**Hand-over after the visit to the limb-fitting clinics**

The customer runs a chain of clinics that fits above-knee prostheses and repairs them under a fixed yearly fee. They want a four-bar prosthetic knee with pneumatic swing control, for active walkers who change pace, sit, kneel and squat. It must stay straight when stood on and work without any supply. They expect to take about 1,000 a year.

**What it must do**
- Carry a 100 kg user, to ISO 10328 level P5.
- Bend at least 115 degrees, and take 1,000 N between hip and ankle in a full squat.
- Let the fitter set resistance to bending and to straightening separately, with the leg on. Straightening assist and standing stability may be set at the bench.
- Live with sweat, rain and dust. No swimming.

**What it must fit**
- Above: the socket's receiver grips a standard pyramid, 16 mm across at its widest with flanks leaning 12 degrees, on a dome of 25 mm radius. Some sockets bolt on directly instead, with four M6 screws on a 36 mm square, so both must be possible.
- Below: a standard 30 mm shin tube with a bore of at least 25 mm.
- At most 320 mm from its lowest point to the top of the pyramid, and 75 mm wide, so that it goes under the cosmetic cover.
- At most 1.25 kg with everything on it.

**Repairs**

Their technicians have hand tools and a small press. They want to change air seals without sending the knee back.

**Price and making**

This is a middle-priced knee: cost counts, but a return costs the clinic more than a good part. We have our own machine shop and toolroom. Our regular suppliers do castings, forgings, sheet metal, plastics and rubber moulding, springs, heat treatment, grinding and coatings.

## Design

Heights run from the knee's lowest point and fore-and-aft places from the cylinder's axis, in millimetres.

## What standing, stepping and squatting ask

- **Standing:** I take 1,000 N straight down through the pyramid.
- **Proof loads, P5:** 2,240 N on the heel, passing the knee 52 forward and 50 aside, and 2,013 N on the forefoot, 72 forward and 35 aside.
- **Squat:** 1,000 N between hip and ankle gives an estimated 513 N m about the upper rear pivot.

## Staying straight, then folding

**1. Long front links, one short rear link.** The pivots are A (1, 241), B (16, 188.5), C (-16, 189) and D (-22, 230). The lines AB and CD meet 49 behind the axis at height 418. The pyramid stands 23 ahead of the axis, so body weight passes 72 ahead of that centre and pushes the knee straight. The linkage folds to 130 degrees.

**2. A leaning extension stop.** At first the head turns 5.6 times as fast on the rear link as the knee bends. Standing therefore puts 1,000 N × 72 mm / 5.6 = 13 N m on pivot D. A level stop screw at the same spot would act 12 mm from D. Leaning it 20 degrees gives 17 mm and cuts the force to about 770 N. On a 16 mm polyurethane pad that is 3.8 MPa, and about 16 MPa at the heel proof load. The screw sets stability, and the pad's cup swivels on a ball so that it lies flat at every setting.

**3. Steel ends the squat.** Two polyurethane bumpers take the knock. Then the rear link lands on a steel block in the head, 22 to 29 mm from D: 513 N m / 25.5 mm = 20 kN. Contact is 2 × 2.35 × 7 = 33 mm², so 610 MPa. Bakelite cannot take that, so the block spreads it over 339 mm² behind, at 59 MPa on average. But the load lands nearly 4 mm above the middle of that area, which puts about 160 MPa on the upper edge: still too much.

## Pivots that fit between the cheeks

**4. Needle cups.** Ball bearings of 8 × 16 × 5 carry only about 0.7 kN at rest. I estimate 3.6 kN on the worst rear bearing at the forefoot proof load. Full-complement needle cups fit the same ears and cheeks: 10 mm bore at A and B, 8 mm at C and D. The axles are their inner races, so they are hardened and ground.

**5. Steel at the back, aluminium at the sides.** The rear link has cheeks only 2.65 mm thick beside a 13.5 mm window, through which the drive link passes. It is stainless 420 at 35 HRC. The side links have room for 6 mm of aluminium 7075, and one shape serves both sides.

## Air inside the shin

**6. The cylinder stands still in the frame.** A cylinder hung between shin and head would save a link. But bracket pin E lies 29 behind the axis and about 160 above the cylinder's foot, so it would lean 10 degrees. Over a 64 mm liner that is 11 mm of sideways room, in a barrel now 48 mm across. I fix it and add a short curved drive link.

**7. 35 mm bore, 14 mm rod, 36 mm stroke.** One bar gives 96 N below the piston and 81 N above. A 25 mm bore would need about twice the pressure below the piston and 2.4 times above, and I already expect peaks near 8 bar.

**8. One valve cartridge for both settings.** Two M12 cartridges side by side do not fit a 17 mm rib. One hollow hexagonal knob throttles bending, and a needle inside it throttles straightening. A lip seal and a ball keep the two paths apart. Both can be turned with the leg on: the knob from behind, the needle from above, with a short angled screwdriver because the rear link overhangs it.

**9. The assist spring shares the axis.** A spring beside the barrel would add 16 mm and another lever. This one stands under the piston, and its housing hangs inside the shin tube. At 1.8 N/mm and 30 mm of compression it pushes with 54 N, against an estimated 14 to 19 N of seal friction. The price is that the tube must come off to set it.

**10. Nothing in the cylinder is glued.** Four O-rings seal plug, liner and sleeve in the frame, and two side screws hold the liner. The bore is 41 mm up to height 68.5, then 40, with 20 degree ramps, so the rings pass slits and ports unhurt.

There are no cables or hoses. Air runs in ducts 0.8 mm deep outside the liner.

## Body and grip

**11. Frame and head in pressed bakelite.** Milling them from aluminium would be tougher, but nearly twice as heavy for the same shape and slow at 1,000 a year. A press mould pays at that number. It asks for draft of about 1 degree and, in the frame, a barrel core from below and a slot core from above. Threads that carry the pyramid sit in steel inserts.

**12. One screw grips everything below.** An aluminium collar squeezes the frame's slit spigot, the slit sleeve and the 30 mm tube, which goes in 48 mm. The M6 screw lies in a notch of spigot and sleeve, so the sleeve stays in when the screw is slack.

## How the pieces are made

- **Pressed, then machined:** frame, head.
- **Investment cast in 420, hardened:** pyramid adapter, rear link, drive link, bracket. Their curved shapes would waste bar, and 1,000 a year will not pay for forging dies.
- **Milled:** side links and collar in 7075; flexion stop in 420.
- **Turned:** axles, caps, bearing spacer, liner, plug, rod, piston, sleeve, spring housing and seat, valve parts, stop screw, bush and cup.
- **Cut from stock:** polyurethane bumpers.
- **Bought:** needle cups, washers, bushes, seals, wiper, inserts, pins, balls and screws. The spring is coiled to order and shot-peened, since it works at every step.

## Order of assembly

1. Bond the spacer, bearings and port ball into the frame; slide on the collar.
2. Build the valve cartridge and screw it into the rib.
3. Push plug and liner up from below; fit the side screws.
4. Pass the drive link through the rear link, pin it to the rod, lower the rod and screw on the piston.
5. Fit axle C with two thrust washers and its set screw; pin the bracket to the drive link.
6. Complete the head, press in axle D with the other two thrust washers, and fit the bracket screw. Close both rear axles with dust washers and snap rings.
7. Fit shims, side links, front axles, caps and lock screws.
8. Insert the sleeve with spring and housing; fit the clamp screw.
9. Bolt on the adapter, then set bending, straightening and spring.

**Service:** the valve unscrews from the rib. The rear link's foot overhangs its knob by about 1 mm, so it must be leaned back as it leaves the bore. With the clamp screw out, sleeve and spring come out below, pushed by 54 N, so hold the sleeve; then, with the piston's screw and the two side screws out, piston, liner and plug can follow. Needle cups are bonded, so changing them is bench work.

## Check against the brief

- **100 kg, P5:** to be tested. Bakelite is brittle and unproven here, so nobody may wear this knee before frame and head pass the standard's proof, ultimate strength and three-million-cycle tests.
- **Squat at 1,000 N:** not met yet. I estimate 6.5 kN on each cup at C, against a rating near 6.7, which is too close for an estimate and must be worked out exactly. The 160 MPa behind the stop block may crack the head. Before any test, the block must back its lands evenly, or the head must be metal there.
- **The standard's 1,750 N ultimate squat load:** not met yet, and to be tested before release. It scales to 6.5 kN × 1.75 = 11.4 kN on each cup at C, 1.7 times its rating, and the steel lands would dent too. That rating marks lasting dents, though, and this test allows damage as long as the knee holds the load. The bakelite round each cup would bear 11.4 kN / (12 × 8 mm²) = 119 MPa, against a handbook 150 or more in compression. Behind the stop block's upper edge it would bear 1.75 × 160 = 280 MPa, which predicts a break. The side links also pull up the frame's nose at B, with 7 mm of bakelite over the cup and a handbook strength of only about 50 MPa in tension; that sum is still to be done. A longer lever would ease all this, but needs a deeper knee. The need stays open until block and head are changed and the nose is shown to hold.
- **Straight when stood on, without any supply:** met. Weight passes 72 ahead of the linkage's centre as set, and still about 50 with the stability screw fully out.
- **Bend of 115 degrees:** met, 130.
- **Height 320 mm:** met, 283; about 293 with the assist spring at its lowest setting.
- **Width 75 mm:** met, 64.6 over the head's platform.
- **Mass 1.25 kg:** budget 1.06 kg; the pieces add up to an estimated 1.12. To be weighed.
- **Pyramid, four M6 on 36 mm, 30 mm tube:** met. The pyramid is 16 mm across at 12 degrees on a 25 mm dome radius, the inserts sit on the 36 mm square under the adapter, and the tube enters a 30.05 mm socket, with a 22 mm housing inside its 25 mm bore.
- **Separate settings with the leg on:** met, with an angled screwdriver for straightening.
- **Seal changes at the clinic:** met for the cylinder; the valve's way out past the rear link is to be tested.
- **Sweat, rain, dust:** to be tested. A wiper and a drained well protect the rod.
- **Middle price:** not costed. The many small turned parts are the risk, and must be priced before release.

design.py (build123d, millimetres) builds the pieces and their assembly, and ends with product, the parts list, where each made piece names the folder of its shop programs. Its other words: bodies: what moves as one, the first standing still; joins: how the copies of a body hold; joints: a tree, each at 0 in the pose drawn; after: joints that move first; holds_by: the pair that keeps a setting, or hand, or load; flexible: thin and springy; stops: copies that meet at the end of a range; loops: pins that close a linkage; followers: pushed along until they touch; springs: their two ends; order: each copy with the way it comes from, and how far; show: about six seconds of the product at work; stands: false if it is held, hung or bolted down; mounted: what a wall, door or bench holds; comes_out: pulls right out; bends: pressed aside as the other moves; part_of: the larger machine; carries: the load of its use; yearly: how many are made in a year; spec: the ratings, loads, sizes and flows of such a product; drives: what moves each axis; tools: tool points with their payload. Part 1 of 3:

FILE: design.py
"""Four-bar prosthetic knee with pneumatic swing control, at full extension. Its back faces -y."""

import cmath
import functools
import math
from bisect import bisect
from itertools import accumulate

from build123d import *


# ---------------------------------------------------------------- linkage, as (y, z)
A = Vector(1, 241)  # head and side links
B = Vector(16, 188.5)  # side links and frame
C = Vector(-16, 189)  # frame and rear link
D = Vector(-22, 230)  # rear link and head
E = Vector(-29, 238.5)  # bracket and drive link
F = Vector(0, 193)  # drive link and piston rod
FLEXION = 130

# ---------------------------------------------------------------- pivots
# At the forefoot proof load the worst cup at A or B bears 4.2 kN of its rated 11.1, and the worst at C or D 3.6 kN of 6.7.
AXLE_D, JOURNAL_D = 8, 7.99  # at C and D
EYE_D = 7.97  # axle D is pressed into the rear link's upper eyes, with a prop between them
FRONT_AXLE_D, FRONT_JOURNAL_D = 10, 9.99  # at A and B
BEARING_D, BEARING_W, BEARING_X = 12, 8, 10.75  # full-complement needle cup HN 0808 at C and D, and its inner end
FRONT_BEARING_D, FRONT_BEARING_W, FRONT_BEARING_X = 14, 10, 11.2  # HN 1010 at A and B
BEARING_SEAT_D, FRONT_BEARING_SEAT_D = 11.97, 13.97
SHIM_D, SHIM_T, BOSS_D = 18, 0.5, 19  # at A and B a shim runs on a faced boss and covers the cup
SPACER_D, SPACER_BORE, SPACER_FLANGE_X = 12, 10.3, 9.8  # a tube, bonded in from cup to cup, shuts pivot B off from the slot and holds its grease
WASHER_D, WASHER_T = 16, 1  # at C and D
DUST_WASHER_D, DUST_WASHER_T, DUST_WASHER_X = 11.9, 0.5, 18.8  # keeps the grease in the cups at C and D
SNAP_D, SNAP_T, SNAP_GROOVE_D, SNAP_GROOVE_W, SNAP_X = 9.6, 0.7, 7.6, 0.8, 19.8  # a ring at each end keeps axles C and D in
PIN_D, PIN_L, PIN_SEAT_D, BUSH_D, BUSH_W = 5, 12, 4.98, 7, 6  # at E and F
CHEEK_X, BOSS_X, SLOT_X = 21, 21.4, 10.5  # half widths of head and frame, of their thrust faces and of their slots
DRAFT = 1
STOCK = 0.5  # on moulded and cast faces that are machined
LEAD, SMALL_LEAD, END_LEAD = 0.4, 0.3, 0.6  # lead-in of bores and spigots
SEAL_LEAD = 20  # degrees, of every step that a seal is pushed over
CLEARANCE_M6 = 6.6

# ---------------------------------------------------------------- frame
FOOT_Z, BEAD_Z, SPIGOT_D, BARREL_R, RIB_Y = 42, 55, 45, 24, -36.5
EAR_R, EDGE_R = 12, 3
NOSE_X, NOSE_R, BROW, BROW_R = 21.2, 14, Vector(23.5, 196), 7.2  # the nose round pivot B
FRAME_ROWS = [  # height, back, half width and corner radius of the back, hollowness of the flank, half width, front, front radius
    (BEAD_Z, -26.3, 6, 6, 0.025, 25.8, 25.8, 25.8),
    (57.5, -26.8, 6, 6, 0.025, 26.3, 26.3, 26.3),
    (60, -26.1, 6, 6, 0.025, 25.5, 25.5, 25.5),
    (63, -25, 6, 6, 0.025, 24.3, 24.3, 24.3),
    (67, -25, 6, 6, 0.025, 24, 24, 24),
    (75, -26.6, 6.5, 6.5, 0.035, 24, 24, 24),
    (90, -31, 7.5, 7.5, 0.06, 24, 24, 24),
    (103, -35.5, 8.3, 8.3, 0.1, 24, 24, 24),
    (110, RIB_Y, 8.5, 8.5, 0.12, 24, 24, 24),
    (141, RIB_Y, 8.5, 8.5, 0.12, 24, 24, 24),
    (145, -36, 8.9, 7.6, 0.11, 24, 24, 24),
    (148, -32.6, 9.5, 4.8, 0.08, 24, 24, 24),
    (152, -29.6, 10.3, 3.4, 0.05, 24, 24, 24),
    (157, -28.2, 12, 3, 0.02, 24, 24, 24),
    (165, -28, 15.6, 3, 0.004, 24.2, 24, 24),
    (173, -28, 18.7, 3, 0.001, 24.7, 24, 24),
    (178, -28, 20.2, 3, 0.001, 23, 23, 23),
    (184, -28, CHEEK_X, 3, 0.001, CHEEK_X, 21, 21),
    (C.Y, -28, CHEEK_X, 3, 0.001, CHEEK_X, 17, 15),
    (192, -27.6, CHEEK_X, 3, 0.001, CHEEK_X, 8, 9),
    (194.5, -26.7, CHEEK_X, 3, 0.001, CHEEK_X, -1.5, 5),
    (197, -24.9, CHEEK_X, 3, 0.001, CHEEK_X, -6.6, 3.5),
]
SLOT_Z, SLOT_FRONT, SLOT_R = 179.7, 24.5, 4.2
BORE_D, SHOULDER_Z = 40, 147
MOUTH_D, MOUTH_Z = 41, 68.5  # up to here the bore is wider than its O-rings, which pass notch and slit untouched
CAVITY = [(34, SHOULDER_Z - STOCK), (33, 166), (19.2, 173), (19, SLOT_Z + STOCK)]  # the well in which the rod's fork moves
DRAIN_D, DRAIN_Z = 4, SHOULDER_Z + 1.5  # through the front wall, at the floor of the well
VALVE_Y, VALVE_Z, SCOOP_D, SCOOP_BLEND = -28, 145, 13.5, 2
VALVE_BORE_D, VALVE_DEPTH, VALVE_MOUTH_D, VALVE_MOUTH_L, VALVE_CORE_L = 10.6, 37, 12.2, 2.6, 21
VALVE_ENTRY_D, VALVE_ENTRY_R = 12.7, 1  # a cone, wider than the valve's O-ring and rounded into its seat, leads the ring in
CARTRIDGE_D, CARTRIDGE_PITCH, CARTRIDGE_L, CARTRIDGE_TAP_L = 12, 0.75, 11, 12.5  # the valve screws in on M12 x 0.75
LOWER_PORT_Z, PLUG_BALL_D = 111.5, 3
LOWER_PORT_D, PLUG_SEAT_D, PLUG_SEAT_L = 2.5, 3.1, 1.8  # the ball shuts the outer end of the port
UPPER_PORT_Z, UPPER_PORT_W, UPPER_PORT_D, UPPER_PORT_Y = 129.5, 3, 25, -11  # a crescent cut from inside
SIDE_SCREW_Z, SIDE_SCREW_ANGLE, SIDE_SCREW_L = 120, 56, 5  # their tips stand in a groove of the liner and keep it in
RECESS_D, RECESSES = 40.8, [(LOWER_PORT_Z, 3), (SIDE_SCREW_Z, 4), (UPPER_PORT_Z, UPPER_PORT_W)]  # O-rings pass the ports' edges untouched
FRAME_SLIT, FRAME_SLIT_Z = 2, 67
CLAMP_Y, CLAMP_Z = -21.5, 48.5
NOTCH_Y = CLAMP_Y + CLEARANCE_M6 / 2  # the clamp screw lies in a notch of both spigot and sleeve: slackened, it still keeps the sleeve in

# ---------------------------------------------------------------- head, about pivot A
HEAD_TOP, PLATFORM_T, PLATFORM_R, PLATFORM_EDGE = 19, 8, 32.3, 3
ADAPTER_Y, HOLE_SQUARE = 22, 36  # four-hole prosthetic interface, M6 on a 36 square
PLATFORM_BACK, PLATFORM_CORNER_X, PLATFORM_CORNER_R, RELIEF_Y, RELIEF_T = -6.5, 22, 6, -2, 4
LOBE_R = 9.5  # round the front inserts
CHEEK_R, CROWN_R, HUB_R = 13.4, 29, 12.5
KEEL_X, KEEL_Z, KEEL_BACK, KEEL_FRONT = 15.5, -28, -13, 14.5
KEEL_TOE = 17.5  # round the stability screw's tail
GUSSET_X, GUSSET_FRONT, GUSSET_FOOT = 6, 48, -8
GROOVE_FLOOR, FLOOR_FOOT = -16, -2.5  # the slot's floor, on which bracket and flexion bumpers lie
BRACKET_SCREW_Z = 9
INSERT_D, INSERT_L, INSERT_FLANGE_D, INSERT_FLANGE_T, INSERT_SUNK = 9, 6.5, 13, 1.5, 0.2

# ---------------------------------------------------------------- links
LINK_X, LINK_T, LINK_R, LINK_OUTER_R, LINK_INNER_R = 22, 6, 10.5, 2, 1
LINK_L = (A - B).length
LINK_BOW = 6  # of the front edge
SEAT_D, SEAT_GRIP, SEAT_L = 11, 0.03, 5.8  # the front axle's press seat
CAP_D, CAP_H, CAP_RIM, CAP_BOSS_D = 15, 3.3, 2.3, 7
CAP_THREAD_L, CAP_RELIEF, CAP_RELIEF_D, AXLE_THREAD_L, AXLE_DRILL_L = 7.5, 1.4, 3.9, 9, 10.8  # M5
AXLE_KEY, AXLE_SOCKET, AXLE_PILOT, CAP_KEY, CAP_SOCKET, CAP_PILOT = 4, 3, 4, 3, 1.9, 2.4
SCALLOPS, SCALLOP_D, LOCK_OFFSET = 8, 7.2, 10  # the lock screw's head stands in a scallop and keeps the cap from turning
FRONT_AXLE_L = 2 * (LINK_X + LINK_T)  # the cap seats on its end, and the shims set the side play
# The rear link is hardened, to a yield of 1000 MPa: the edge of its worse upper eye bears 390 from the pressed axle alone, 430 at toe-off and 480 at the proof load.
REAR_X, WINDOW_X, WINDOW_R, REAR_FOOT_R, REAR_EYE_R, REAR_EDGE = 9.4, 6.75, 0.6, 8.5, 8, 0.3  # about pivot C
BRIDGE_LOW, BRIDGE_HIGH, BRIDGE_R, BRIDGE_BACK, BRIDGE_Z0 = -9.5, 10.5, 2, 7, 20.5  # a wedge that backs the extension bumper at every setting
HEEL_R = 3  # at both ends of the flat on its back that meets the flexion stop
SILL = [(-9, 1.2), (-2, 6.2), (2, 6.2), (8.2, 2.2), (8.2, -4)]  # floor of the window
SET_SCREW_ANGLE, SET_SCREW_SINK_D, FLAT_DEPTH, FLAT_W = 22, 6.2, 0.5, 6
FLAT_R = 2  # the hardened axle is bent where its flat lies, so the flat runs out in a radius at both ends
BLADE_T, BLADE_W, EYE_T, EYE_FACE_R, BELLY_R = 6.5, 7, 5.5, 9, 9.3  # drive link, about pivot F
UPPER_EYE_R, LOWER_EYE_R, BLADE_EDGE = 6.2, 5.5, 0.5
FORK_W, BRACKET_EDGE = 6.2, 0.3
BRACKET_BLEND = 1.2  # from its face into its ears
BRACKET_X, BRACKET_FACE, BRACKET_TOP, BRACKET_EAR_R, BRACKET_HEEL = 5.75, 8, 19, 6.3, -1  # about pivot E

# ---------------------------------------------------------------- adapter: standard prosthetic pyramid and dome
PLATE_W, PLATE_T, PLATE_R = 51, 4.8, 8.5
DOME_R, DOME_FOOT_D, DOME_TOP = 25, 40, 11.6
DOME_CENTRE = PLATE_T - math.sqrt(DOME_R**2 - DOME_FOOT_D**2 / 4)
PYRAMID_W, PYRAMID_TOP, PYRAMID_NECK_Z, PYRAMID_ANGLE, PYRAMID_EDGE = 16.5, 23.3, 13.8, 12, 1.2
HOLLOW_D, HOLLOW_H = 28, 6
SINK_D, SINK_RIM_D = 13.44, 16  # ISO 10642 heads; the countersinks run out into the dome

# ---------------------------------------------------------------- cylinder
# Four O-rings seal in the frame's bore: one on the plug, one on the sleeve, and two on the liner, between its ducts. Nothing is bonded.
CYLINDER_D, LINER_Z, LINER_TOP, DUCT_DEPTH = 35, 78.2, 142, 0.8
SLIP = 0.05  # play of spigots and bonded seats
CORD, GROOVE_W, RING_GROOVE_D, LINER_RING_Z = 1.5, 2, 37.5, (115.5, 124.5)
PLUG_Z, PLUG_TOP, PLUG_BOSS_D, PLUG_BOSS_H = 130, 149, 20, 10.5
PLUG_H = PLUG_TOP - PLUG_Z
PLUG_RING_Z, ROD_SEAL_Z, ROD_SEAL_GROOVE_D = 14.5, 2, 16.6
# Only the plain rod runs in wiper, guide and seal: at its lowest the fork stays 1 above the wiper's lip, which stands 3 above the drained floor of the well.
WIPER_D, WIPER_H, WIPER_LIP, WIPER_BOSS_D = 20, 3, 1, 24
GUIDE_D, GUIDE_L = 16, 12  # the bush and the piston's lower band take the drive link's side load: the rod would bind only at a friction of 0.33
GUIDE_Z = PLUG_TOP - WIPER_H - GUIDE_L
LINER_L = LINER_TOP - LINER_Z
DUCTS = [(80.5, 113.3), (126.7, 140.5)]  # outside the liner: to the lower and to the upper chamber
LINER_HOLE_Z, LINER_HOLE_D, LINER_GROOVE_D, LINER_GROOVE_W = (82, 139.2), 2, 38, 4.1
ROD_D, FORK_TOP, FORK_DEPTH, ROD_THREAD_L, ROD_DRILL_L = 14, 6, 6, 15, 18
PISTON_Z, PISTON_H, PISTON_D, CUP_D, CUP_FLOOR, ROD_SEAT = 120.5, 17.5, 34.6, 24, 7.5, 5
GLIDE_D, GLIDE_W, PISTON_GROOVE_D, PISTON_GROOVE_W, PISTON_CORD = 33, 2, 30, 2.2, 1.8  # a PTFE ring slides, and an O-ring under it presses it out
SPRING_POCKET_D, SPRING_POCKET_H = 16.5, 3
BAND_D, BAND_W, BAND_GROOVE_W, BAND_Z = 32, 4, 4.1, (3.25, 14.25)
ROD_Z = PISTON_Z + ROD_SEAT
SEALING_WASHER_D, SEALING_WASHER_BORE, SEALING_WASHER_T = 10, 6.7, 1  # shuts the screw's hole through the piston

# ---------------------------------------------------------------- pylon clamp and extension assist
SOCKET_D, PYLON_END_Z = 30.05, 70  # takes the standard 30 mm prosthetic tube, 48 deep
COLLAR_D, LUG_X, LUG_BACK, LUG_R, LUG_FILLET, COLLAR_SLIT, SPOT_D = 52, 20.5, -28, 5, 3.2, 3, 11
CLAMP_WASHER_D, CLAMP_WASHER_BORE, CLAMP_WASHER_T = 10, 6.4, 0.7
SLEEVE_Z, SLEEVE_TIP_D, SLEEVE_CONE_D, SLEEVE_SLIT = 22, 33, 44.5, 2
JAWS, SLEEVE_SLIT_Z, WAIST_D, WAIST_Z = 3, 67, 36, (56, 66)  # the jaws bend at a thin waist above the collar
SLEEVE_TOP_Z, SLEEVE_RING_Z = 78, 73.5
HOUSING_Z, HOUSING_D = 12, 22
HOUSING_BORE_D, HOUSING_FLOOR, HOUSING_THREAD_D, HOUSING_THREAD_Z = 17, 8, 24, 69  # M24 x 1
HOUSING_FLANGE_D, HOUSING_FLANGE_T, HOUSING_FLATS = 30, 2, 27
PORT_SEAL_D, PORT_SEAL_BORE_D, PORT_SEAL_W = 22.5, 25, 2.4
SPRING_SCREW_Z, SPRING_SCREW_L, SPRING_PITCH, NUT_AF, NUT_T = 4.4, 25, 1.25, 12, 5
SEAT_Z, SEAT_H, SEAT_GROOVE_D, SEAT_PEG_D, SEAT_PEG_H = SPRING_SCREW_Z + SPRING_SCREW_L, 7, 14.5, 12, 10
SPRING_D, SPRING_WIRE, SPRING_COILS, SPRING_FREE = 16, 1.8, 21, 117  # 1.8 N/mm: 36 to 58 N at extension as set, against 14 to 19 N of seal friction
SPRING_Z = SEAT_Z + SEAT_H
SPRING_L = PISTON_Z + SPRING_POCKET_H - SPRING_Z

# ---------------------------------------------------------------- valve, in heights above the scoop's floor
# Bending drives the air from under the piston past the lip seal and the knob's metering flat into the upper chamber.
# Straightening drives it back through the knob's bore, past the needle and the ball.
VALVE_FLANGE_D, VALVE_FLANGE_T, VALVE_KEY_W, VALVE_KEY_H = 13.3, 1.4, 2, 0.7  # slotted for a tubular key
VALVE_CORD, VALVE_RING_D, SEAT_RING_D, SEAT_RING_Z, SEAT_RING_W = 1, 10.5, 9, -23, 1.4  # one ring shuts the mouth, one parts the two ports
VALVE_RING_W = 1.6  # its groove keeps the upper ring below the mouth's cone
VALVE_RING_Z = VALVE_RING_W / 2 - VALVE_MOUTH_L
KNOB_AF, KNOB_Z0, KNOB_Z1 = 9, 2.3, 14.5
NEEDLE_HEAD_D, NEEDLE_TOP, NEEDLE_SLOT_W, NEEDLE_SLOT_H = 6.8, 16.2, 1, 1.2
VALVE_END, VALVE_THREAD_END, VALVE_GALLERY_D, VALVE_SEAT_Z, VALVE_SEAT_D = -32, -11, 7, -22.5, 5.5
VALVE_GROOVE_D, VALVE_GROOVE_Z, VALVE_HOLE_Z, VALVE_HOLE_D = 10, (-21.4, -13.5), -20, 2.5
LIP_D, LIP_SEAT_D, LIP_H, LIP_SHOULDER_Z, LIP_BORE_END = 8, 4, 3, -27.2, -24.5
KNOB_THREAD_D, KNOB_PITCH, KNOB_THREAD_END, KNOB_RELIEF_W = 8, 0.5, -8.5, 1.3
KNOB_RING_Z, KNOB_NECK_D, KNOB_NECK_Z, KNOB_HOLE_Z, TAIL_D, TAIL_END = -14.5, 4.5, (-19.6, -16.2), -17.9, 4.8, -30.4
# Opened fully, the knob's own collar meets two pins that lie across the valve body, beside its neck: 0.8 N m puts 650 N on them, and 110 MPa on the neck.
KNOB_COLLAR_D, STOP_PIN_D, STOP_PIN_L, STOP_PIN_X = 6.7, 1.5, 8, 3.05  # the frame's bore keeps the pins in
STOP_PIN_HOLE_D, STOP_PIN_SPOT_D, STOP_PIN_SPOT_Y = 1.6, 2, 3.4  # each pin slips into a drilled hole that starts on a spot face
KNOB_WELL_Z, KNOB_BORE_D, KNOB_BORE_END, KNOB_THROAT_D = 11.7, 4, -12.5, 3
NEEDLE_THREAD_D, NEEDLE_PITCH, NEEDLE_THREAD_END, NEEDLE_NECK_Z, NEEDLE_RELIEF_W = 5, 0.5, 5.5, 12.7, 1.2
NEEDLE_RING_Z, NEEDLE_STEM_Z, NEEDLE_STEM_D, NEEDLE_TIP_D, NEEDLE_SEAT_Z, NEEDLE_SEAT_D = -9, -11, 2.2, 0.9, -20.5, 1.5
KNOB_GROOVE_D, KNOB_GROOVE_W, KNOB_CORD, NEEDLE_GROOVE_D, NEEDLE_GROOVE_W, NEEDLE_CORD = 5, 1.7, 1.2, 2.4, 1.4, 1
CONE_ANGLE, KNOB_CONE_ANGLE, TURNS_OPEN = 10, 30, 1.5  # the needle's cone, the knob's, and how both are set
# The knob's plug fills its seat but for a sloping flat: 0.2, 0.6 and 1.2 mm2 at 1, 2 and 3 turns, which take 2.9, 1.3 and 0.4 J from a step.
METER_D, METER_END, METER_Z, METER_L, METER_ANGLE, METER_R = 5.47, -23.9, -21.9, 1.6, 22, 1
CHECK_BORE_D, CHECK_BORE_END, CHECK_BALL_D = 2.5, -23.5, 2  # no spring: it lies open, and the air of flexion lifts it shut
STOP_PIN_Z = KNOB_NECK_Z[0] + TURNS_OPEN * KNOB_PITCH + STOP_PIN_D / 2
RETAINER_L, RETAINER_TIP_D, RETAINER_HOLE_D, RETAINER_SLOT = 5, 2.3, 1.4, 1
RETAINER_THREAD_D, RETAINER_PITCH, RETAINER_THREAD_L, RETAINER_RELIEF_W, TAIL_THREAD_L = 3, 0.5, 4.2, 1.2, 5
RETAINER_HEAD_D, RETAINER_HEAD_T, RETAINER_FLATS, RETAINER_FLATS_H = 6.8, 4, 5.5, 2  # it backs the lip seal, and touches the valve body nowhere
CHECK_BALL_Z = TAIL_END + RETAINER_L + math.sqrt(CHECK_BALL_D**2 - RETAINER_HOLE_D**2) / 2
CHECK_SHUT_Z = CHECK_BORE_END + (CHECK_BORE_D - NEEDLE_SEAT_D) / 2 / math.tan(math.radians(59)) - math.sqrt(CHECK_BALL_D**2 - NEEDLE_SEAT_D**2) / 2

# ---------------------------------------------------------------- stops
# The extension stop leans, to act 17 from pivot D. Its cup swivels on a ball, so the pad lies flat at every setting:
# it bears 3.8 MPa in standing, 6.4 at toe-off and 11 to 16 at the proof loads.
STOP, STOP_TILT = Vector(-6.4, -23), 20  # middle of the pad's face, about pivot A
PAD_D, PAD_T, PAD_CUP_D, PAD_CUP_H = 16, 3, 18, 2  # the cup keeps the pad from spreading
CUP_HUB_D, CUP_HUB_T, CUP_RIM_T = 7, 3, 1.8
SWIVEL_D, SWIVEL_NECK_D, SWIVEL_NECK_L, SWIVEL_AT, SWIVEL_TILT = 6, 4.5, 1.4, 9, 8  # the stability screw's range asks for 7 degrees
SWIVEL_CORD, SWIVEL_GROOVE_D, SWIVEL_GROOVE_W, SWIVEL_LIP = 1, 7.2, 1.4, 0.7  # the ball snaps in past an O-ring, which keeps it seated, greased and tilted as set
STOP_NOSE, STOP_IN, STOP_OUT, STOP_PITCH = 6.5, 1, 2, 1  # the screw's collar ends its travel: inward on the head, outward on the bush
STOP_THREAD_D, STOP_COLLAR_D, STOP_COLLAR_T, STOP_KEY, STOP_KEY_HOLE_D = 10, 12, 1.5, 6, 8  # M10 x 1
STOP_RELIEF, STOP_RELIEF_D, STOP_SOCKET, STOP_PILOT, STOP_LOCK_HOLE_D = 1.6, 8.6, 4.5, 5.5, 4.2
STOP_BUSH_D, STOP_BUSH_L, STOP_FLANGE_D, STOP_FLANGE_T = 13, 7, 16, 1
STOP_WALL, ROOM_HALF = 8.5, 10  # the head's wall behind the bush's flange
STOP_SHANK_L = STOP_WALL + STOP_BUSH_L + STOP_OUT - STOP_NOSE
STOP_SEAT_L = STOP_BUSH_L + STOP_OUT + STOP_COLLAR_T + STOP_IN
STOP_LOCK, STOP_LOCK_L, STOP_LOCK_TIP_D, STOP_LOCK_TIP_L = 12, 10, 2.5, 1  # its brass tip spares the stability screw's thread
# At full flexion two bumpers take the knock, 0.25 J; then the rear link's heels land on a hardened block that is moulded into the head, 22 to 29 from pivot D.
BLOCK_X, BLOCK_FOOT_X, BLOCK_FOOT_R, BLOCK_TOP_R, BLOCK_FOOT, BLOCK_TOP, BLOCK_T = 10.5, 15, 4, 1.5, 4, 18, 6.5  # its dovetail is buried in the cheeks
LAND_Y, LAND_Z, LAND_X = -19, 11, 5.85  # a land on each side of the bracket
PIN_HOLE_X, PIN_HOLE_D, PIN_HOLE_L = 8.4, 3, 3  # two holes beside the bracket screw, by which the mould holds the block
BUMPER_X, BUMPER_Z, BUMPER_W, BUMPER_L, BUMPER_PROUD = 8, 2.5, 4, 8, 1
BUMPER_T = GROOVE_FLOOR - LAND_Y + BUMPER_PROUD

SUB = Mode.SUBTRACT


# ---------------------------------------------------------------- how the linkage moves
def pose(flexion):
    """At that knee angle: the turn of the side links and of the rear link, the drive link's turn and the piston's rise, negative as it drops."""
    a, b, c, d, e, f = (complex(p.X, p.Y) for p in (A, B, C, D, E, F))
    turn = cmath.rect(1, math.radians(flexion))
    span = c - (d - a) * turn - b
    corner = math.acos((abs(a - b) ** 2 + abs(span) ** 2 - abs(d - c) ** 2) / (2 * abs(a - b) * abs(span)))
    new_a = b + cmath.rect(abs(a - b), cmath.phase(span) - corner)
    new_d, new_e = new_a + (d - a) * turn, new_a + (e - a) * turn
    new_f = 1j * (new_e.imag - math.sqrt(abs(e - f) ** 2 - new_e.real**2))
    turns = ((new_a - b) / (a - b), (new_d - c) / (d - c), (new_e - new_f) / (e - f))
    return (*(math.degrees(cmath.phase(t)) for t in turns), (new_f - f).imag)


def fold(flexion):
    """The head's turn on the rear link at that knee angle."""
    return flexion - pose(flexion)[1]


# ---------------------------------------------------------------- features
def polar(r, angle):
    return Vector(r * math.cos(math.radians(angle)), r * math.sin(math.radians(angle)))


def heading(v):
    return math.degrees(math.atan2(v.Y, v.X))


def tan(angle):
    return math.tan(math.radians(angle))


def seal_lead(wide, narrow):
    """The length of the cone that leads a seal from one diameter into the other."""
    return (wide - narrow) / 2 / tan(SEAL_LEAD)


def half_section(corners):
    """The sketch of a round piece through corners (diameter, height), or (diameter, height, chamfer)."""
    spots, outline = [Vector(c[0] / 2, c[1]) for c in corners], []
    for k, (corner, spot) in enumerate(zip(corners, spots)):
        beside = (spots[k - 1], spots[(k + 1) % len(spots)])
        outline += [spot + (other - spot).normalized() * corner[2] for other in beside] if len(corner) > 2 else [spot]
    with BuildSketch(Plane.XZ) as sketch:
        with BuildLine():
            Polyline(outline, close=True)
        make_face()
    return sketch.sketch


def turn(*corners, mode=Mode.ADD):
    revolve(half_section(corners), Axis.Z, mode=mode)


def groove(floor_d, open_d, z, width):
    turn((floor_d, z - width / 2), (open_d, z - width / 2), (open_d, z + width / 2), (floor_d, z + width / 2), mode=SUB)


def bore(mouth, *steps, lead=0.0, tip=180):
    """A hole into the plane mouth, in steps of (diameter, depth), with a lead-in and a drill's point of the angle tip."""
    first, depth = steps[0][0], 0
    corners = [(0, 0), (first + 2 * lead, 0), (first, -lead)] if lead else [(0, 0), (first, 0)]
    for k, (d, end) in enumerate(steps):
        corners += [(d, -depth)] * bool(k) + [(d, -end)]
        depth = end
    corners.append((0, -depth - steps[-1][0] / 2 * tan(90 - tip / 2)))
    with BuildPart() as drill:
        turn(*corners)
    add(mouth.location * drill.part, mode=SUB)


def facing(origin, normal):
    return Plane(origin=origin, z_dir=normal)


def across(pivot, x):
    """The plane at x through a pivot, looking outward."""
    return Plane(origin=(x, pivot.X, pivot.Y), x_dir=(0, 1, 0), z_dir=(math.copysign(1, x), 0, 0))


def belt(*discs):
    """The outline that wraps discs (centre, radius), listed anticlockwise; a negative radius makes a hollow."""
    normals = [heading(q - p) - math.degrees(math.acos((r - s) / (q - p).length)) for (p, r), (q, s) in zip(discs, discs[1:] + discs[:1])]
    edges = []
    for k, (centre, r) in enumerate(discs):
        before, after, (onward, s) = normals[k - 1], normals[k], discs[(k + 1) % len(discs)]
        sweep = (after - before) % 360 - 360 * (r < 0)
        if r:
            edges.append(Edge.make_three_point_arc(*(centre + polar(r, before + sweep * t) for t in (0, 0.5, 1))))
        edges.append(Edge.make_line(centre + polar(r, after), onward + polar(s, after)))
    return Face(Wire(edges))


def slab(outline, half, edge, draft=0.0, bevel=False):
    """A side outline carried to both sides of the middle plane, with draft, and its outer edges rounded or bevelled."""
    with BuildPart() as body:
        extrude(Plane.YZ * outline, amount=half, dir=(1, 0, 0), taper=draft)
        if edge:
            (chamfer if bevel else fillet)(body.faces().sort_by(Axis.X)[-1].edges(), edge)
        mirror(about=Plane.YZ)
    return body.part


def hex_socket(top, key, depth, pilot=0.0):
    with BuildSketch(Plane.XY.offset(top)) as socket:
        RegularPolygon(key / 2, 6, major_radius=False)
    extrude(socket.sketch, amount=-depth, mode=SUB)
    if pilot:
        bore(Plane.XY.offset(top), (key, pilot))


def slit(width, top, count=1):
    """Slits from the foot up to a round end, evenly spaced from the back."""
    for k in range(count):
        with BuildSketch(Plane.XZ.rotated((0, 0, 360 * k / count))) as slot:
            with Locations((0, top - 40)):
                SlotOverall(80, width, rotation=90)
        extrude(slot.sketch, amount=40, mode=SUB)


def both_sides(x):
    return (x, -x)


def at(pivot, x=0.0):
    return Vector(x, pivot.X, pivot.Y)


def thrust_bosses(pivot):
    for x in both_sides(CHEEK_X - 2):
        with Locations(across(pivot, x)):
            Cone(BOSS_D / 2 + 0.5, BOSS_D / 2, BOSS_X + STOCK - abs(x), align=(Align.CENTER, Align.CENTER, Align.MIN))


def bearing_seats(front, rear):
    """Faces the bosses, and bores the seats of a front and a rear pivot."""
    for side in both_sides(1):
        bore(across(front, side * (BOSS_X + 1)), (BOSS_D + 1, 1))
        bore(across(front, side * BOSS_X), (FRONT_BEARING_SEAT_D, BOSS_X), lead=LEAD)
        bore(across(rear, side * (CHEEK_X + 0.2)), (BEARING_SEAT_D, CHEEK_X + 1), lead=LEAD + 0.2)


def clamp_notch(z):
    with Locations((0, NOTCH_Y, z)):
        Box(SPIGOT_D, 10, CLEARANCE_M6, align=(Align.CENTER, Align.MAX, Align.CENTER), mode=SUB)


# ---------------------------------------------------------------- frame
def blended(rows, z):
    """The row at height z, on smooth curves that pass through the rows and never overshoot them."""
    rates = [[(v - u) / (b[0] - a[0]) for u, v in zip(a, b)] for a, b in zip(rows, rows[1:])]
    slopes = [rates[0], *([2 * p * q / (p + q) if p * q > 0 else 0 for p, q in zip(a, b)] for a, b in zip(rates, rates[1:])), rates[-1]]
    k = min(bisect([row[0] for row in rows], z), len(rows) - 1) - 1
    h = rows[k + 1][0] - rows[k][0]
    t = (z - rows[k][0]) / h
    return [(1 - t) ** 2 * ((1 + 2 * t) * a + t * h * p) + t * t * ((3 - 2 * t) * b + (t - 1) * h * q) for a, b, p, q in zip(rows[k], rows[k + 1], slopes[k], slopes[k + 1])]


def sweep_of(centre, r, start, end):
    """Points along an arc, each with the heading of its outward normal; a negative radius is hollow."""
    return [(centre + polar(r, angle), angle) for angle in (start + (end - start) * k / 40 for k in range(41))]


def faired(run, count):
    """Points for a spline along a run of arcs, closer together where it turns."""
    way = [0, *accumulate((q - p).length + 0.06 * abs(b - a) + 1e-9 for (p, a), (q, b) in zip(run, run[1:]))]
    spots = [(bisect(way, s) - 1, s) for s in (way[-1] * k / count for k in range(count))]
    points = [run[i][0] + (run[i + 1][0] - run[i][0]) * ((s - way[i]) / (way[i + 1] - way[i])) for i, s in spots] + [run[-1][0]]
    return points, [polar((q - p).length, angle + 90) for p, q, angle in ((*points[:2], run[0][1]), (*points[-2:], run[-1][1]))]


def frame_section(z, back, back_half, back_r, hollow, half, front, front_r, lean=1.5 * DRAFT):
    """One level of the frame: its back or rib, the flank that blends it into the barrel, and the round front."""
    corner, nose = Vector(back_half - back_r, back + back_r), Vector(half - front_r, front - front_r)
    crest, ridge = (Vector(0, p.Y + way * (r / math.cos(math.radians(lean)) + p.X * tan(lean))) for p, r, way in ((corner, back_r, -1), (nose, front_r, 1)))
    widest = Vector(half, min(0, nose.Y - 0.3 * (nose.Y - corner.Y) * min(1, max(0, -nose.Y / 6))))
    if half - back_half > 0.1:
        r, span = 1 / hollow, corner.length
        foot = heading(corner) + math.degrees(math.acos((span**2 + (half + r) ** 2 - (back_r + r) ** 2) / (2 * span * (half + r))))
        blend = polar(half + r, foot)
        top = heading(blend - corner)
        flank = sweep_of(corner, back_r, lean - 90, top) + sweep_of(blend, -r, top, foot) + sweep_of(Vector(), half, foot, 0)
    else:
        flank = sweep_of(corner, back_r, lean - 90, 0)
    runs = [faired([(crest, lean - 90), *flank, (widest, 0)], 22), faired([(widest, 0), *sweep_of(nose, front_r, 0, 90 - lean), (ridge, 90 - lean)], 12)]
    right = [Edge.make_spline([p + Vector(0, 0, z) for p in points], ways, parameters=list(range(len(points))), scale=False) for points, ways in runs]
    return Wire(right + [edge.mirror(Plane.YZ) for edge in reversed(right)])


def ear_row(angle):
    """A level of the ears' round top, at that angle above their axis."""
    reach, rise = polar(EAR_R, angle).X, polar(EAR_R, angle).Y
    half = CHEEK_X - EDGE_R + math.sqrt(EDGE_R**2 - max(rise - EAR_R + EDGE_R, 0) ** 2)
    r = min(EDGE_R, 0.7 * reach)
    return (C.Y + rise, C.X - reach, half, r, 0, half, C.X + reach, r, DRAFT * EAR_R / reach)


@functools.cache
def frame_skin():
    levels = [BEAD_Z, 56.2, 57.5, 59, 60.5, 62, 64, 66, 68.5, *range(72, 137, 4), 139, 141, 143, 144.5, 146, 147.5, 149, 151, 153, 155.5, 158, *range(161, 171, 3), *range(173, 192, 2), 192.3, 193.5, 194.7, 196, 197]
    sections = [frame_section(*blended(FRAME_ROWS, z)) for z in levels] + [frame_section(*ear_row(angle)) for angle in (49, 56, 63, 70, 76, 82)]
    with BuildPart() as skin:
        add(Solid.make_loft(sections))
        add(slab(belt((B, NOSE_R), (BROW, BROW_R)), NOSE_X, 2.5, DRAFT))
        thrust_bosses(B)
        turn((0, FOOT_Z - STOCK), (SPIGOT_D + 2 * STOCK, FOOT_Z - STOCK), (SPIGOT_D + 2 * STOCK, BEAD_Z - STOCK), (COLLAR_D - 1, BEAD_Z - STOCK / 2), (COLLAR_D - 1, BEAD_Z + 1), (0, BEAD_Z + 1))
    return skin.part


def frame_cores(past=10):
    """What the mould's cores take out: the barrel from below, the slot between the ears from above."""
    with BuildPart() as barrel:
        mouth = BORE_D - STOCK
        turn((0, FOOT_Z - past), (mouth, FOOT_Z - past), (mouth, FOOT_Z - STOCK), (mouth - 2, SHOULDER_Z - STOCK), *CAVITY, (0, CAVITY[-1][1]))
    with BuildPart() as slot:
        with BuildSketch(Plane.XY.offset(SLOT_Z + STOCK)):
            with Locations((0, SLOT_FRONT - 2 * STOCK)):
                RectangleRounded(2 * SLOT_X - 2 * STOCK, 66, SLOT_R, align=(Align.CENTER, Align.MAX))
        extrude(amount=C.Y + EAR_R - SLOT_Z + past, taper=-0.6 * DRAFT)
    return barrel.part, slot.part


def scoop_blend():
    """A shallow trough down the back: its rounded lips blend the scoop's edges, and run out at the rib's crest."""
    sections, half = [], SCOOP_D / 2
    for z, lift in ((146.5, 2.3), (148, 0.7), (150, 0.1), (152, 0), (154.5, 0), (157, 0), (161, 0), (SLOT_Z + 1, 0)):
        back = blended(FRAME_ROWS, z)[1] - lift
        right = [(Vector(SLOT_X - 0.6, -60), 0), (Vector(SLOT_X - 0.6, back - 0.2), 0), (Vector(half + SCOOP_BLEND - 0.25, back + SCOOP_BLEND + 0.15), -SCOOP_BLEND), (Vector(half - 0.4, back + SCOOP_BLEND - 0.2), 0)]
        sections.append(Pos(0, 0, z) * belt(*right, *((Vector(-p.X, p.Y), r) for p, r in reversed(right))).outer_wire())
    return Solid.make_loft(sections, ruled=True)


def side_screw_way(side):
    return polar(1, side * SIDE_SCREW_ANGLE - 90)


def barrel_bore():
    """Corners (diameter, height) of the bore, from the foot up to the shoulder."""
    ramp, corners = seal_lead(RECESS_D, BORE_D), []
    for z, width in RECESSES:
        low, high = z - width / 2, z + width / 2
        corners += [(BORE_D, low - ramp), (RECESS_D, low), (RECESS_D, high), (BORE_D, high + ramp)]
    entry = MOUTH_D + 2 * SMALL_LEAD
    mouth = [(entry, FOOT_Z), (MOUTH_D, FOOT_Z + seal_lead(entry, MOUTH_D)), (MOUTH_D, MOUTH_Z), (BORE_D, MOUTH_Z + seal_lead(MOUTH_D, BORE_D))]
    return [*mouth, *corners, (BORE_D, SHOULDER_Z)]


def valve_mouth():
    """The seat of the valve's O-ring, with its lead-in."""
    with BuildPart() as mouth:
        turn((0, 0), (VALVE_ENTRY_D, 0), (VALVE_MOUTH_D, -seal_lead(VALVE_ENTRY_D, VALVE_MOUTH_D)), (VALVE_MOUTH_D, -VALVE_MOUTH_L), (0, -VALVE_MOUTH_L))
        fillet(mouth.edges().filter_by(GeomType.CIRCLE).sort_by(Axis.Z)[1], VALVE_ENTRY_R)
    return mouth.part


def make_frame():
    with BuildPart() as frame:
        add(frame_skin())
        add(frame_cores(), mode=SUB)
        add(scoop_blend(), mode=SUB)
        turn((0, 0), (60, 0), (60, BEAD_Z), (SPIGOT_D - SLIP, BEAD_Z), (SPIGOT_D - SLIP, FOOT_Z, LEAD), (0, FOOT_Z), mode=SUB)
        turn((0, FOOT_Z), *barrel_bore(), (0, SHOULDER_Z), mode=SUB)
        bore(facing((0, BARREL_R + 1, DRAIN_Z), (0, 1, 0)), (DRAIN_D, 10))
        with BuildSketch(Plane.XY.offset(SLOT_Z)):  # slot for the rear link
            with Locations((0, SLOT_FRONT)):
                RectangleRounded(2 * SLOT_X, 70, SLOT_R, align=(Align.CENTER, Align.MAX))
        extrude(amount=30, mode=SUB)
        bearing_seats(B, C)
        bore(facing((0, VALVE_Y, SLOT_Z + 1), (0, 0, 1)), (SCOOP_D, SLOT_Z + 1 - VALVE_Z))
        valve, core = facing((0, VALVE_Y, VALVE_Z), (0, 0, 1)), CARTRIDGE_D - CARTRIDGE_PITCH
        add(valve.location * valve_mouth(), mode=SUB)
        bore(valve, (CARTRIDGE_D, CARTRIDGE_TAP_L), (VALVE_BORE_D, VALVE_DEPTH), tip=118)
        bore(valve, (core, VALVE_CORE_L), tip=2 * SEAL_LEAD)
        bore(facing((0, RIB_Y - 1, LOWER_PORT_Z), (0, -1, 0)), (PLUG_SEAT_D, PLUG_SEAT_L + 1), (LOWER_PORT_D, 22))
        with Locations((0, UPPER_PORT_Y, UPPER_PORT_Z)):
            Cylinder(UPPER_PORT_D / 2, UPPER_PORT_W, mode=SUB)
        for side in both_sides(1):
            bore(facing(side_screw_way(side) * 26 + Vector(0, 0, SIDE_SCREW_Z), side_screw_way(side)), (4, 8))
        slit(FRAME_SLIT, FRAME_SLIT_Z)
        clamp_notch(CLAMP_Z)
    return frame.part


# ---------------------------------------------------------------- head
def adapter_holes():
    return [(x, ADAPTER_Y + y) for x in both_sides(HOLE_SQUARE / 2) for y in both_sides(HOLE_SQUARE / 2)]


def on_stop(along, aside=0.0):
    """A place on the extension stop's axis, from the pad's face forward, and to the side of it, upward."""
    return STOP + polar(along, STOP_TILT) + polar(aside, STOP_TILT + 90)


STOP_WAY = at(polar(1, STOP_TILT))
SLOT_END = D - A + polar(WASHER_D / 2 + 0.2, STOP_TILT)  # the slot's walls are milled down to here, square to the stop's axis


def insert_seats():
    """The outer face of each insert, and how far the hole goes on beyond its flange."""
    return [(facing((x, y, HEAD_TOP - INSERT_SUNK), (0, 0, 1)), 2 if y > ADAPTER_Y else 1) for x, y in adapter_holes()]


def insert_pin(beyond):
    """The mould's pin that carries an insert."""
    with BuildPart() as pin:
        turn((0, 8), (INSERT_D + 0.4, 8), (INSERT_D, 0), (6, 0), (6, -INSERT_L), (5, -INSERT_L - beyond), (0, -INSERT_L - beyond))
    return pin.part


@functools.cache
def head_skin():
    cheek, under, top = D - A, HEAD_TOP - PLATFORM_T, HEAD_TOP + 2 * STOCK
    crown = cheek + Vector(CROWN_R - CHEEK_R, 0)
    with BuildSketch() as side:  # cheeks, from the crown round pivot D to the hub
        chin = heading(-cheek) - math.degrees(math.acos((CHEEK_R - HUB_R) / cheek.length))
        shoulder = Vector(HUB_R - 4.5, crown.Y + CROWN_R - 4.5)
        with BuildLine():
            brow = CenterArc(crown, CROWN_R, 90, 90)
            jowl = CenterArc(cheek, CHEEK_R, 180, 180 + chin)
            hub = CenterArc((0, 0), HUB_R, chin, -chin)
            corner = CenterArc(shoulder, 4.5, 0, 90)
            for one, other in ((jowl, hub), (hub, corner), (corner, brow)):
                Line(one @ 1, other @ 0)
        make_face()
    corners = [(Vector(x, PLATFORM_BACK - 1 + PLATFORM_CORNER_R), PLATFORM_CORNER_R) for x in both_sides(-PLATFORM_CORNER_X)]
    rim, (right, left) = (Vector(0, ADAPTER_Y), PLATFORM_R), ((Vector(x, y), LOBE_R) for x, y in adapter_holes() if y > ADAPTER_Y)
    with BuildSketch() as deck:
        Polygon((PLATFORM_BACK - 0.5, top + 0.3), (PLATFORM_BACK - 0.5, HEAD_TOP - RELIEF_T - 0.5), (RELIEF_Y - 2, HEAD_TOP - RELIEF_T - 0.5), (RELIEF_Y, under - 0.5), (60, under - 0.5), (60, top + 0.3), align=None)
    with BuildPart() as platform:
        extrude(Plane.XY.offset(under - 0.7) * belt(*corners, rim, right, rim, left, rim), amount=top - under + 1.2, dir=(0, 0, 1))
        fillet(platform.edges().filter_by(Plane.XY), PLATFORM_EDGE)
        add(slab(deck.sketch.face(), PLATFORM_R + 1, 0, DRAFT), mode=Mode.INTERSECT)
    with BuildPart() as skin:
        add(slab(side.sketch.face(), CHEEK_X, 3.5, DRAFT))
        add(platform.part)
        keel = belt((cheek + Vector(2, -4), 6), (Vector(KEEL_BACK + 3, KEEL_Z + 10), 10), (Vector(KEEL_TOE - 5, KEEL_Z + 5), 5), (Vector(KEEL_FRONT - 4, under + 3), 4))
        add(slab(keel, KEEL_X, 3, DRAFT))
        gusset = belt((Vector(KEEL_FRONT - 4, under + 3), 3), (Vector(KEEL_FRONT - 3.5, GUSSET_FOOT), 3.2), (Vector(GUSSET_FRONT - 1, under + 3), 3))
        add(slab(gusset, GUSSET_X, 2.5, DRAFT))
        thrust_bosses(Vector())
    return skin.part

def head_cores(past=10):
    """What the mould's cores take out: the slot from behind, and the hub from both sides."""
    floor = [on_stop(STOP_WALL, -ROOM_HALF - 4), on_stop(STOP_WALL, ROOM_HALF), Vector(GROOVE_FLOOR, FLOOR_FOOT), Vector(GROOVE_FLOOR, HEAD_TOP + 5)]
    back, front = (D - A).X - CHEEK_R - past, floor[0].X
    with BuildPart() as slot:
        with BuildSketch(Plane.YZ):
            Polygon((back, floor[0].Y - 1), *floor, (back, floor[-1].Y + 1), align=None)
        extrude(amount=SLOT_X + 1, both=True)
        with BuildSketch():
            x0, x1 = SLOT_X - 0.6 + (front - back) * tan(0.6 * DRAFT), SLOT_X - 0.6
            Polygon((-x0, back), (x0, back), (x1, front), (-x1, front), align=None)
        extrude(amount=50, both=True, mode=Mode.INTERSECT)
    with BuildPart() as hub:
        for x in both_sides(1e-9):
            with Locations(across(Vector(), x)):
                Cone(FRONT_BEARING_D / 2 - 1, FRONT_BEARING_D / 2 - STOCK, BOSS_X + 2 * STOCK, align=(Align.CENTER, Align.CENTER, Align.MIN))
    return slot.part, hub.part


def make_head():
    with BuildPart() as head:
        add(head_skin())
        add(head_cores(), mode=SUB)
        split(bisect_by=Plane.XY.offset(HEAD_TOP), keep=Keep.BOTTOM)
        with Locations(Plane(origin=at(SLOT_END), x_dir=(1, 0, 0), z_dir=STOP_WAY)):  # slot for the rear link
            Box(2 * SLOT_X, 80, 40, align=(Align.CENTER, Align.CENTER, Align.MAX), mode=SUB)
        add(flexion_stop_blank(), mode=SUB)
        bearing_seats(Vector(), D - A)
        for face, beyond in insert_seats():
            add([face.location * make_insert(), face.location * insert_pin(beyond)], mode=SUB)
        bore(facing(at(on_stop(STOP_WALL)), -STOP_WAY), (STOP_BUSH_D, STOP_SEAT_L), (STOP_KEY_HOLE_D, 2 * STOP_SEAT_L), lead=SMALL_LEAD)
        bore(across(on_stop(STOP_LOCK), KEEL_X), (4, KEEL_X))
    return head.part


# ---------------------------------------------------------------- links and axles
def side_link_outline():
    """Round ends, a straight back, and a front edge that bows forward."""
    centre = Vector(0, (LINK_L**2 / 4 - LINK_BOW**2) / (2 * LINK_BOW))
    start = heading(Vector(LINK_L / 2, 0) - centre)
    with BuildSketch() as outline:
        with BuildLine():
            end = CenterArc((LINK_L / 2, 0), LINK_R, start, 90 - start)
            other = mirror(end, Plane.YZ).edge()
            Line(end @ 1, other @ 1)
            ThreePointArc(end @ 0, (0, -LINK_R - LINK_BOW), other @ 0)
        make_face()
    return outline.sketch.face()


def make_side_link():
    with BuildPart() as link:
        extrude(side_link_outline(), amount=LINK_T, dir=(0, 0, 1))
        fillet(link.edges().group_by(Axis.Z)[-1], LINK_OUTER_R)
        fillet(link.edges().group_by(Axis.Z)[0], LINK_INNER_R)
        for x, d in ((-LINK_L / 2, SEAT_D), (LINK_L / 2, FRONT_AXLE_D), (LINK_L / 2 - LOCK_OFFSET, 4)):
            for z, way in ((LINK_T, 1), (0, -1)):
                bore(facing((x, 0, z), (0, 0, way)), (d, LINK_T), lead=SMALL_LEAD * (d > 4))
    return link.part


def make_front_axle():
    with BuildPart() as axle:
        seat = SEAT_D + SEAT_GRIP
        turn((0, -FRONT_AXLE_L), (FRONT_JOURNAL_D, -FRONT_AXLE_L, LEAD), (FRONT_JOURNAL_D, -SEAT_L), (seat, END_LEAD - SEAT_L), (seat, 0), (0, 0))
        with BuildSketch(Plane.XZ):  # domed head
            with BuildLine():
                Polyline((CAP_D / 2, 1), (CAP_D / 2, 0), (0, 0), (0, CAP_H), (CAP_D / 4, CAP_H))
                RadiusArc((CAP_D / 4, CAP_H), (CAP_D / 2, 1), 5)
            make_face()
        revolve(axis=Axis.Z)
        hex_socket(CAP_H, AXLE_KEY, AXLE_SOCKET, AXLE_PILOT)
        bore(facing((0, 0, -FRONT_AXLE_L), (0, 0, -1)), (5, AXLE_THREAD_L), (4.2, AXLE_DRILL_L), lead=SMALL_LEAD, tip=118)
    return axle.part


def make_axle_cap():
    with BuildPart() as cap:
        turn((0, -CAP_THREAD_L), (5, -CAP_THREAD_L, 0.6), (5, -CAP_RELIEF), (CAP_RELIEF_D, -CAP_RELIEF), (CAP_RELIEF_D, 0), (CAP_D, 0), (CAP_D, CAP_RIM, SMALL_LEAD), (CAP_BOSS_D, CAP_RIM), (CAP_BOSS_D, CAP_H, END_LEAD), (0, CAP_H))
        with PolarLocations(LOCK_OFFSET, SCALLOPS):
            Cylinder(SCALLOP_D / 2, 2 * CAP_H, mode=SUB)
        hex_socket(CAP_H, CAP_KEY, CAP_SOCKET, CAP_PILOT)
    return cap.part


def make_rear_axle():
    with BuildPart() as axle:
        turn((0, -BOSS_X), (JOURNAL_D, -BOSS_X, END_LEAD), (JOURNAL_D, BOSS_X, END_LEAD), (0, BOSS_X))
        for z in both_sides(SNAP_X):
            groove(SNAP_GROOVE_D, AXLE_D + 1, z, SNAP_GROOVE_W)
        with BuildSketch(Plane.XZ):  # flat for the set screw
            with Locations((AXLE_D / 2 - FLAT_DEPTH, 0)):
                RectangleRounded(AXLE_D, FLAT_W + 2 * FLAT_R, FLAT_R, align=(Align.MIN, Align.CENTER))
        extrude(amount=AXLE_D, both=True, mode=SUB)
    return axle.part


def make_bearing_spacer():
    with BuildPart() as spacer:
        flange, end = FRONT_BEARING_SEAT_D - SLIP, FRONT_BEARING_X
        turn((SPACER_BORE, -end), (flange, -end, 0.2), (flange, end, 0.2), (SPACER_BORE, end))
        groove(SPACER_D, flange + 1, 0, 2 * SPACER_FLANGE_X)
    return spacer.part


def on_bridge(along, aside):
    return A + on_stop(along, aside) - C


def on_heel(y, z):
    """The place on the rear link that comes to y, z of the head when the knee is fully bent."""
    return D - C + (A + Vector(y, z) - D).rotate(Axis.Z, fold(FLEXION))


def rear_link_outline():
    corners = [(on_bridge(-BRIDGE_R, aside), BRIDGE_R) for aside in (BRIDGE_LOW, BRIDGE_HIGH)]
    waist, heel = on_heel(LAND_Y + HEEL_R, BUMPER_Z - BUMPER_L / 2), on_heel(LAND_Y - HEEL_R, BLOCK_TOP + 0.5)
    return belt((Vector(), REAR_FOOT_R), *corners, (D - C, REAR_EYE_R), (waist, -HEEL_R), (heel, HEEL_R))


def rear_link_casting(stock=0.0):
    with BuildPart() as link:
        add(slab(rear_link_outline(), REAR_X + stock, REAR_EDGE + stock, bevel=True))
        with BuildSketch() as window:  # between the sill and the bridge that meets the stop
            Polygon((-25, SILL[0][1]), *SILL, (20, SILL[-1][1]), (20, 60), (-25, 60), align=None)
            crest = on_bridge(-BRIDGE_R, BRIDGE_HIGH - 0.5)
            knee = (BRIDGE_BACK, crest.Y - (BRIDGE_BACK - crest.X) / tan(STOP_TILT))
            Polygon(knee, (BRIDGE_BACK, BRIDGE_Z0), (18, BRIDGE_Z0), on_bridge(2, BRIDGE_HIGH - 0.5), crest, align=None, mode=SUB)
        add(slab(window.sketch.face(), WINDOW_X, WINDOW_R), mode=SUB)
    return link.part


def set_screw_way():
    return Vector(0, *tuple(polar(1, 180 + SET_SCREW_ANGLE))[:2])


def make_rear_link():
    with BuildPart() as link:
        add(rear_link_casting())
        for pivot, d in ((Vector(), AXLE_D), (D - C, EYE_D)):
            for x in both_sides(REAR_X):
                bore(across(pivot, x), (d, REAR_X), lead=SMALL_LEAD)
        bore(facing(set_screw_way() * (REAR_FOOT_R + 1), set_screw_way()), (5, REAR_FOOT_R + 1), lead=(SET_SCREW_SINK_D - 5) / 2 + 1)
    return link.part


def drive_link_outline():
    """Two eyes and a blade that bows round axle D."""
    eye, belly, w = E - F, D - F, BLADE_W / 2
    with BuildSketch() as outline:
        add(belt((Vector(), w), (belly, w - BELLY_R), (eye, w), (belly, BELLY_R + w)))
        Circle(LOWER_EYE_R)
        with Locations(eye):
            Circle(UPPER_EYE_R)
        necks = [v for v in outline.vertices() if min(abs(Vector(v).length - LOWER_EYE_R), abs((Vector(v) - eye).length - UPPER_EYE_R)) < 1e-4]
        fillet([v for v in necks if sum(e.distance_to(v) < 1e-6 for e in outline.edges()) == 2 and min(abs(v.Y), abs(v.Y - eye.Y)) > 1e-4], 1.5)
    return outline.sketch.face()


def drive_link_casting():
    return slab(drive_link_outline(), BLADE_T / 2, BLADE_EDGE, bevel=True)


def make_drive_link():
    with BuildPart() as link:
        add(drive_link_casting())
        for pivot in (Vector(), E - F):
            for x in both_sides(EYE_T / 2):
                with Locations(across(pivot, x)):  # the eyes are faced thinner than the blade
                    Cylinder(EYE_FACE_R, BLADE_T, align=(Align.CENTER, Align.CENTER, Align.MIN), mode=SUB)
                bore(across(pivot, x), (BUSH_D, EYE_T / 2), lead=SMALL_LEAD)
    return link.part


BRACKET_BACK = A.X + GROOVE_FLOOR - E.X
BRACKET_HOLE_Z = A.Y + BRACKET_SCREW_Z - E.Y


def bracket_casting(stock=0.0):
    root = BRACKET_FACE + 1
    ears = belt((Vector(), BRACKET_EAR_R), (Vector(BRACKET_FACE, BRACKET_HEEL), 0), (Vector(root, BRACKET_HEEL + 0.5), 0), (Vector(root, BRACKET_EAR_R), 0))
    with BuildPart() as bracket:
        with Locations((0, BRACKET_FACE, BRACKET_HEEL)):
            Box(2 * BRACKET_X, BRACKET_BACK + stock - BRACKET_FACE, BRACKET_TOP - BRACKET_HEEL, align=(Align.CENTER, Align.MIN, Align.MIN))
        fillet(bracket.edges().filter_by(Axis.Y).group_by(Axis.Z)[-1], 1.5)
        chamfer(bracket.faces().sort_by(Axis.Y)[0].edges().sort_by(Axis.Z)[1:], BRACKET_EDGE)
        add(slab(ears, BRACKET_X, BRACKET_EDGE, bevel=True))
        root = bracket.edges().filter_by(Axis.X).filter_by_position(Axis.Z, BRACKET_EAR_R - 0.01, BRACKET_EAR_R + 0.01).sort_by(Axis.Y)[-1]
        fillet(root, BRACKET_BLEND)
    return bracket.part


def make_bracket():
    with BuildPart() as bracket:
        add(bracket_casting())
        with Locations((0, BRACKET_FACE, 0)):
            Box(FORK_W, 20, 20, align=(Align.CENTER, Align.MAX, Align.CENTER), mode=SUB)
        for x in both_sides(BRACKET_X):
            bore(across(Vector(), x), (PIN_SEAT_D, BRACKET_X), lead=SMALL_LEAD * (x > 0))
        bore(facing((0, BRACKET_FACE, BRACKET_HOLE_Z), (0, -1, 0)), (CLEARANCE_M6, 15))
    return bracket.part


# ---------------------------------------------------------------- adapter
def dome_section(stock=0.0):
    with BuildSketch(Plane.XZ) as dome:
        with Locations((0, DOME_CENTRE)):
            Circle(DOME_R + stock)
        with Locations((0, PLATE_T - 1)):
            Rectangle(DOME_R + 1, DOME_TOP - PLATE_T + 1, align=(Align.MIN, Align.MIN), mode=Mode.INTERSECT)
    return dome.sketch


def adapter_casting(stock=0.0):
    neck, brim = (PYRAMID_W - 2 * drop * tan(PYRAMID_ANGLE) for drop in (PYRAMID_TOP - PYRAMID_NECK_Z, PYRAMID_EDGE))
    with BuildPart() as pyramid:
        for z, w in ((DOME_TOP - 0.5, neck + 3.5), (PYRAMID_NECK_Z, neck), (PYRAMID_TOP - PYRAMID_EDGE, brim), (PYRAMID_TOP, brim - 2 * PYRAMID_EDGE)):
            with BuildSketch(Plane.XY.offset(z)) as level:  # flat bevels frame each flank
                Rectangle(w, w)
                chamfer(level.vertices(), PYRAMID_EDGE)
        loft(ruled=True)
    with BuildPart() as adapter:
        with BuildSketch(Plane.XY.offset(-stock)):
            RectangleRounded(PLATE_W, PLATE_W, PLATE_R)
        extrude(amount=PLATE_T + stock)
        fillet(adapter.edges().group_by(Axis.Z)[-1], 1)
        revolve(dome_section(stock), Axis.Z)
        add(pyramid.part)
        crown, plate = (adapter.faces().filter_by_position(Axis.Z, z - 0.01, z + 0.01).filter_by(Plane.XY)[0] for z in (DOME_TOP, PLATE_T))
        fillet(crown.inner_wires().edges() + plate.inner_wires().edges(), 0.6)
        turn((0, -1), (HOLLOW_D, -1), (HOLLOW_D, 1), (HOLLOW_D / 2, HOLLOW_H), (0, HOLLOW_H), mode=SUB)
    return adapter.part


def make_pyramid_adapter():
    with BuildPart() as adapter:
        add(adapter_casting())
        for x, y in adapter_holes():
            rim = facing((x, y - ADAPTER_Y, PLATE_T + (SINK_RIM_D - SINK_D) / 2), (0, 0, 1))
            bore(rim.offset(DOME_TOP), (SINK_RIM_D, DOME_TOP))
            bore(rim, (CLEARANCE_M6, DOME_TOP), lead=(SINK_RIM_D - CLEARANCE_M6) / 2)
    return adapter.part


# ---------------------------------------------------------------- cylinder
def make_liner():
    outside, mouth = BORE_D - SLIP, CYLINDER_D + 1
    with BuildPart() as liner:
        turn((CYLINDER_D, seal_lead(mouth, CYLINDER_D)), (mouth, 0), (outside, 0, LEAD), (outside, LINER_L, LEAD), (CYLINDER_D, LINER_L, SMALL_LEAD))
        for low, high in DUCTS:
            groove(BORE_D - 2 * DUCT_DEPTH, BORE_D + 1, (low + high) / 2 - LINER_Z, high - low)
        for z in LINER_RING_Z:
            groove(RING_GROOVE_D, BORE_D + 1, z - LINER_Z, GROOVE_W)
        groove(LINER_GROOVE_D, BORE_D + 1, SIDE_SCREW_Z - LINER_Z, LINER_GROOVE_W)
        for z in LINER_HOLE_Z:
            bore(facing((0, -BORE_D / 2, z - LINER_Z), (0, -1, 0)), (LINER_HOLE_D, 4))
    return liner.part
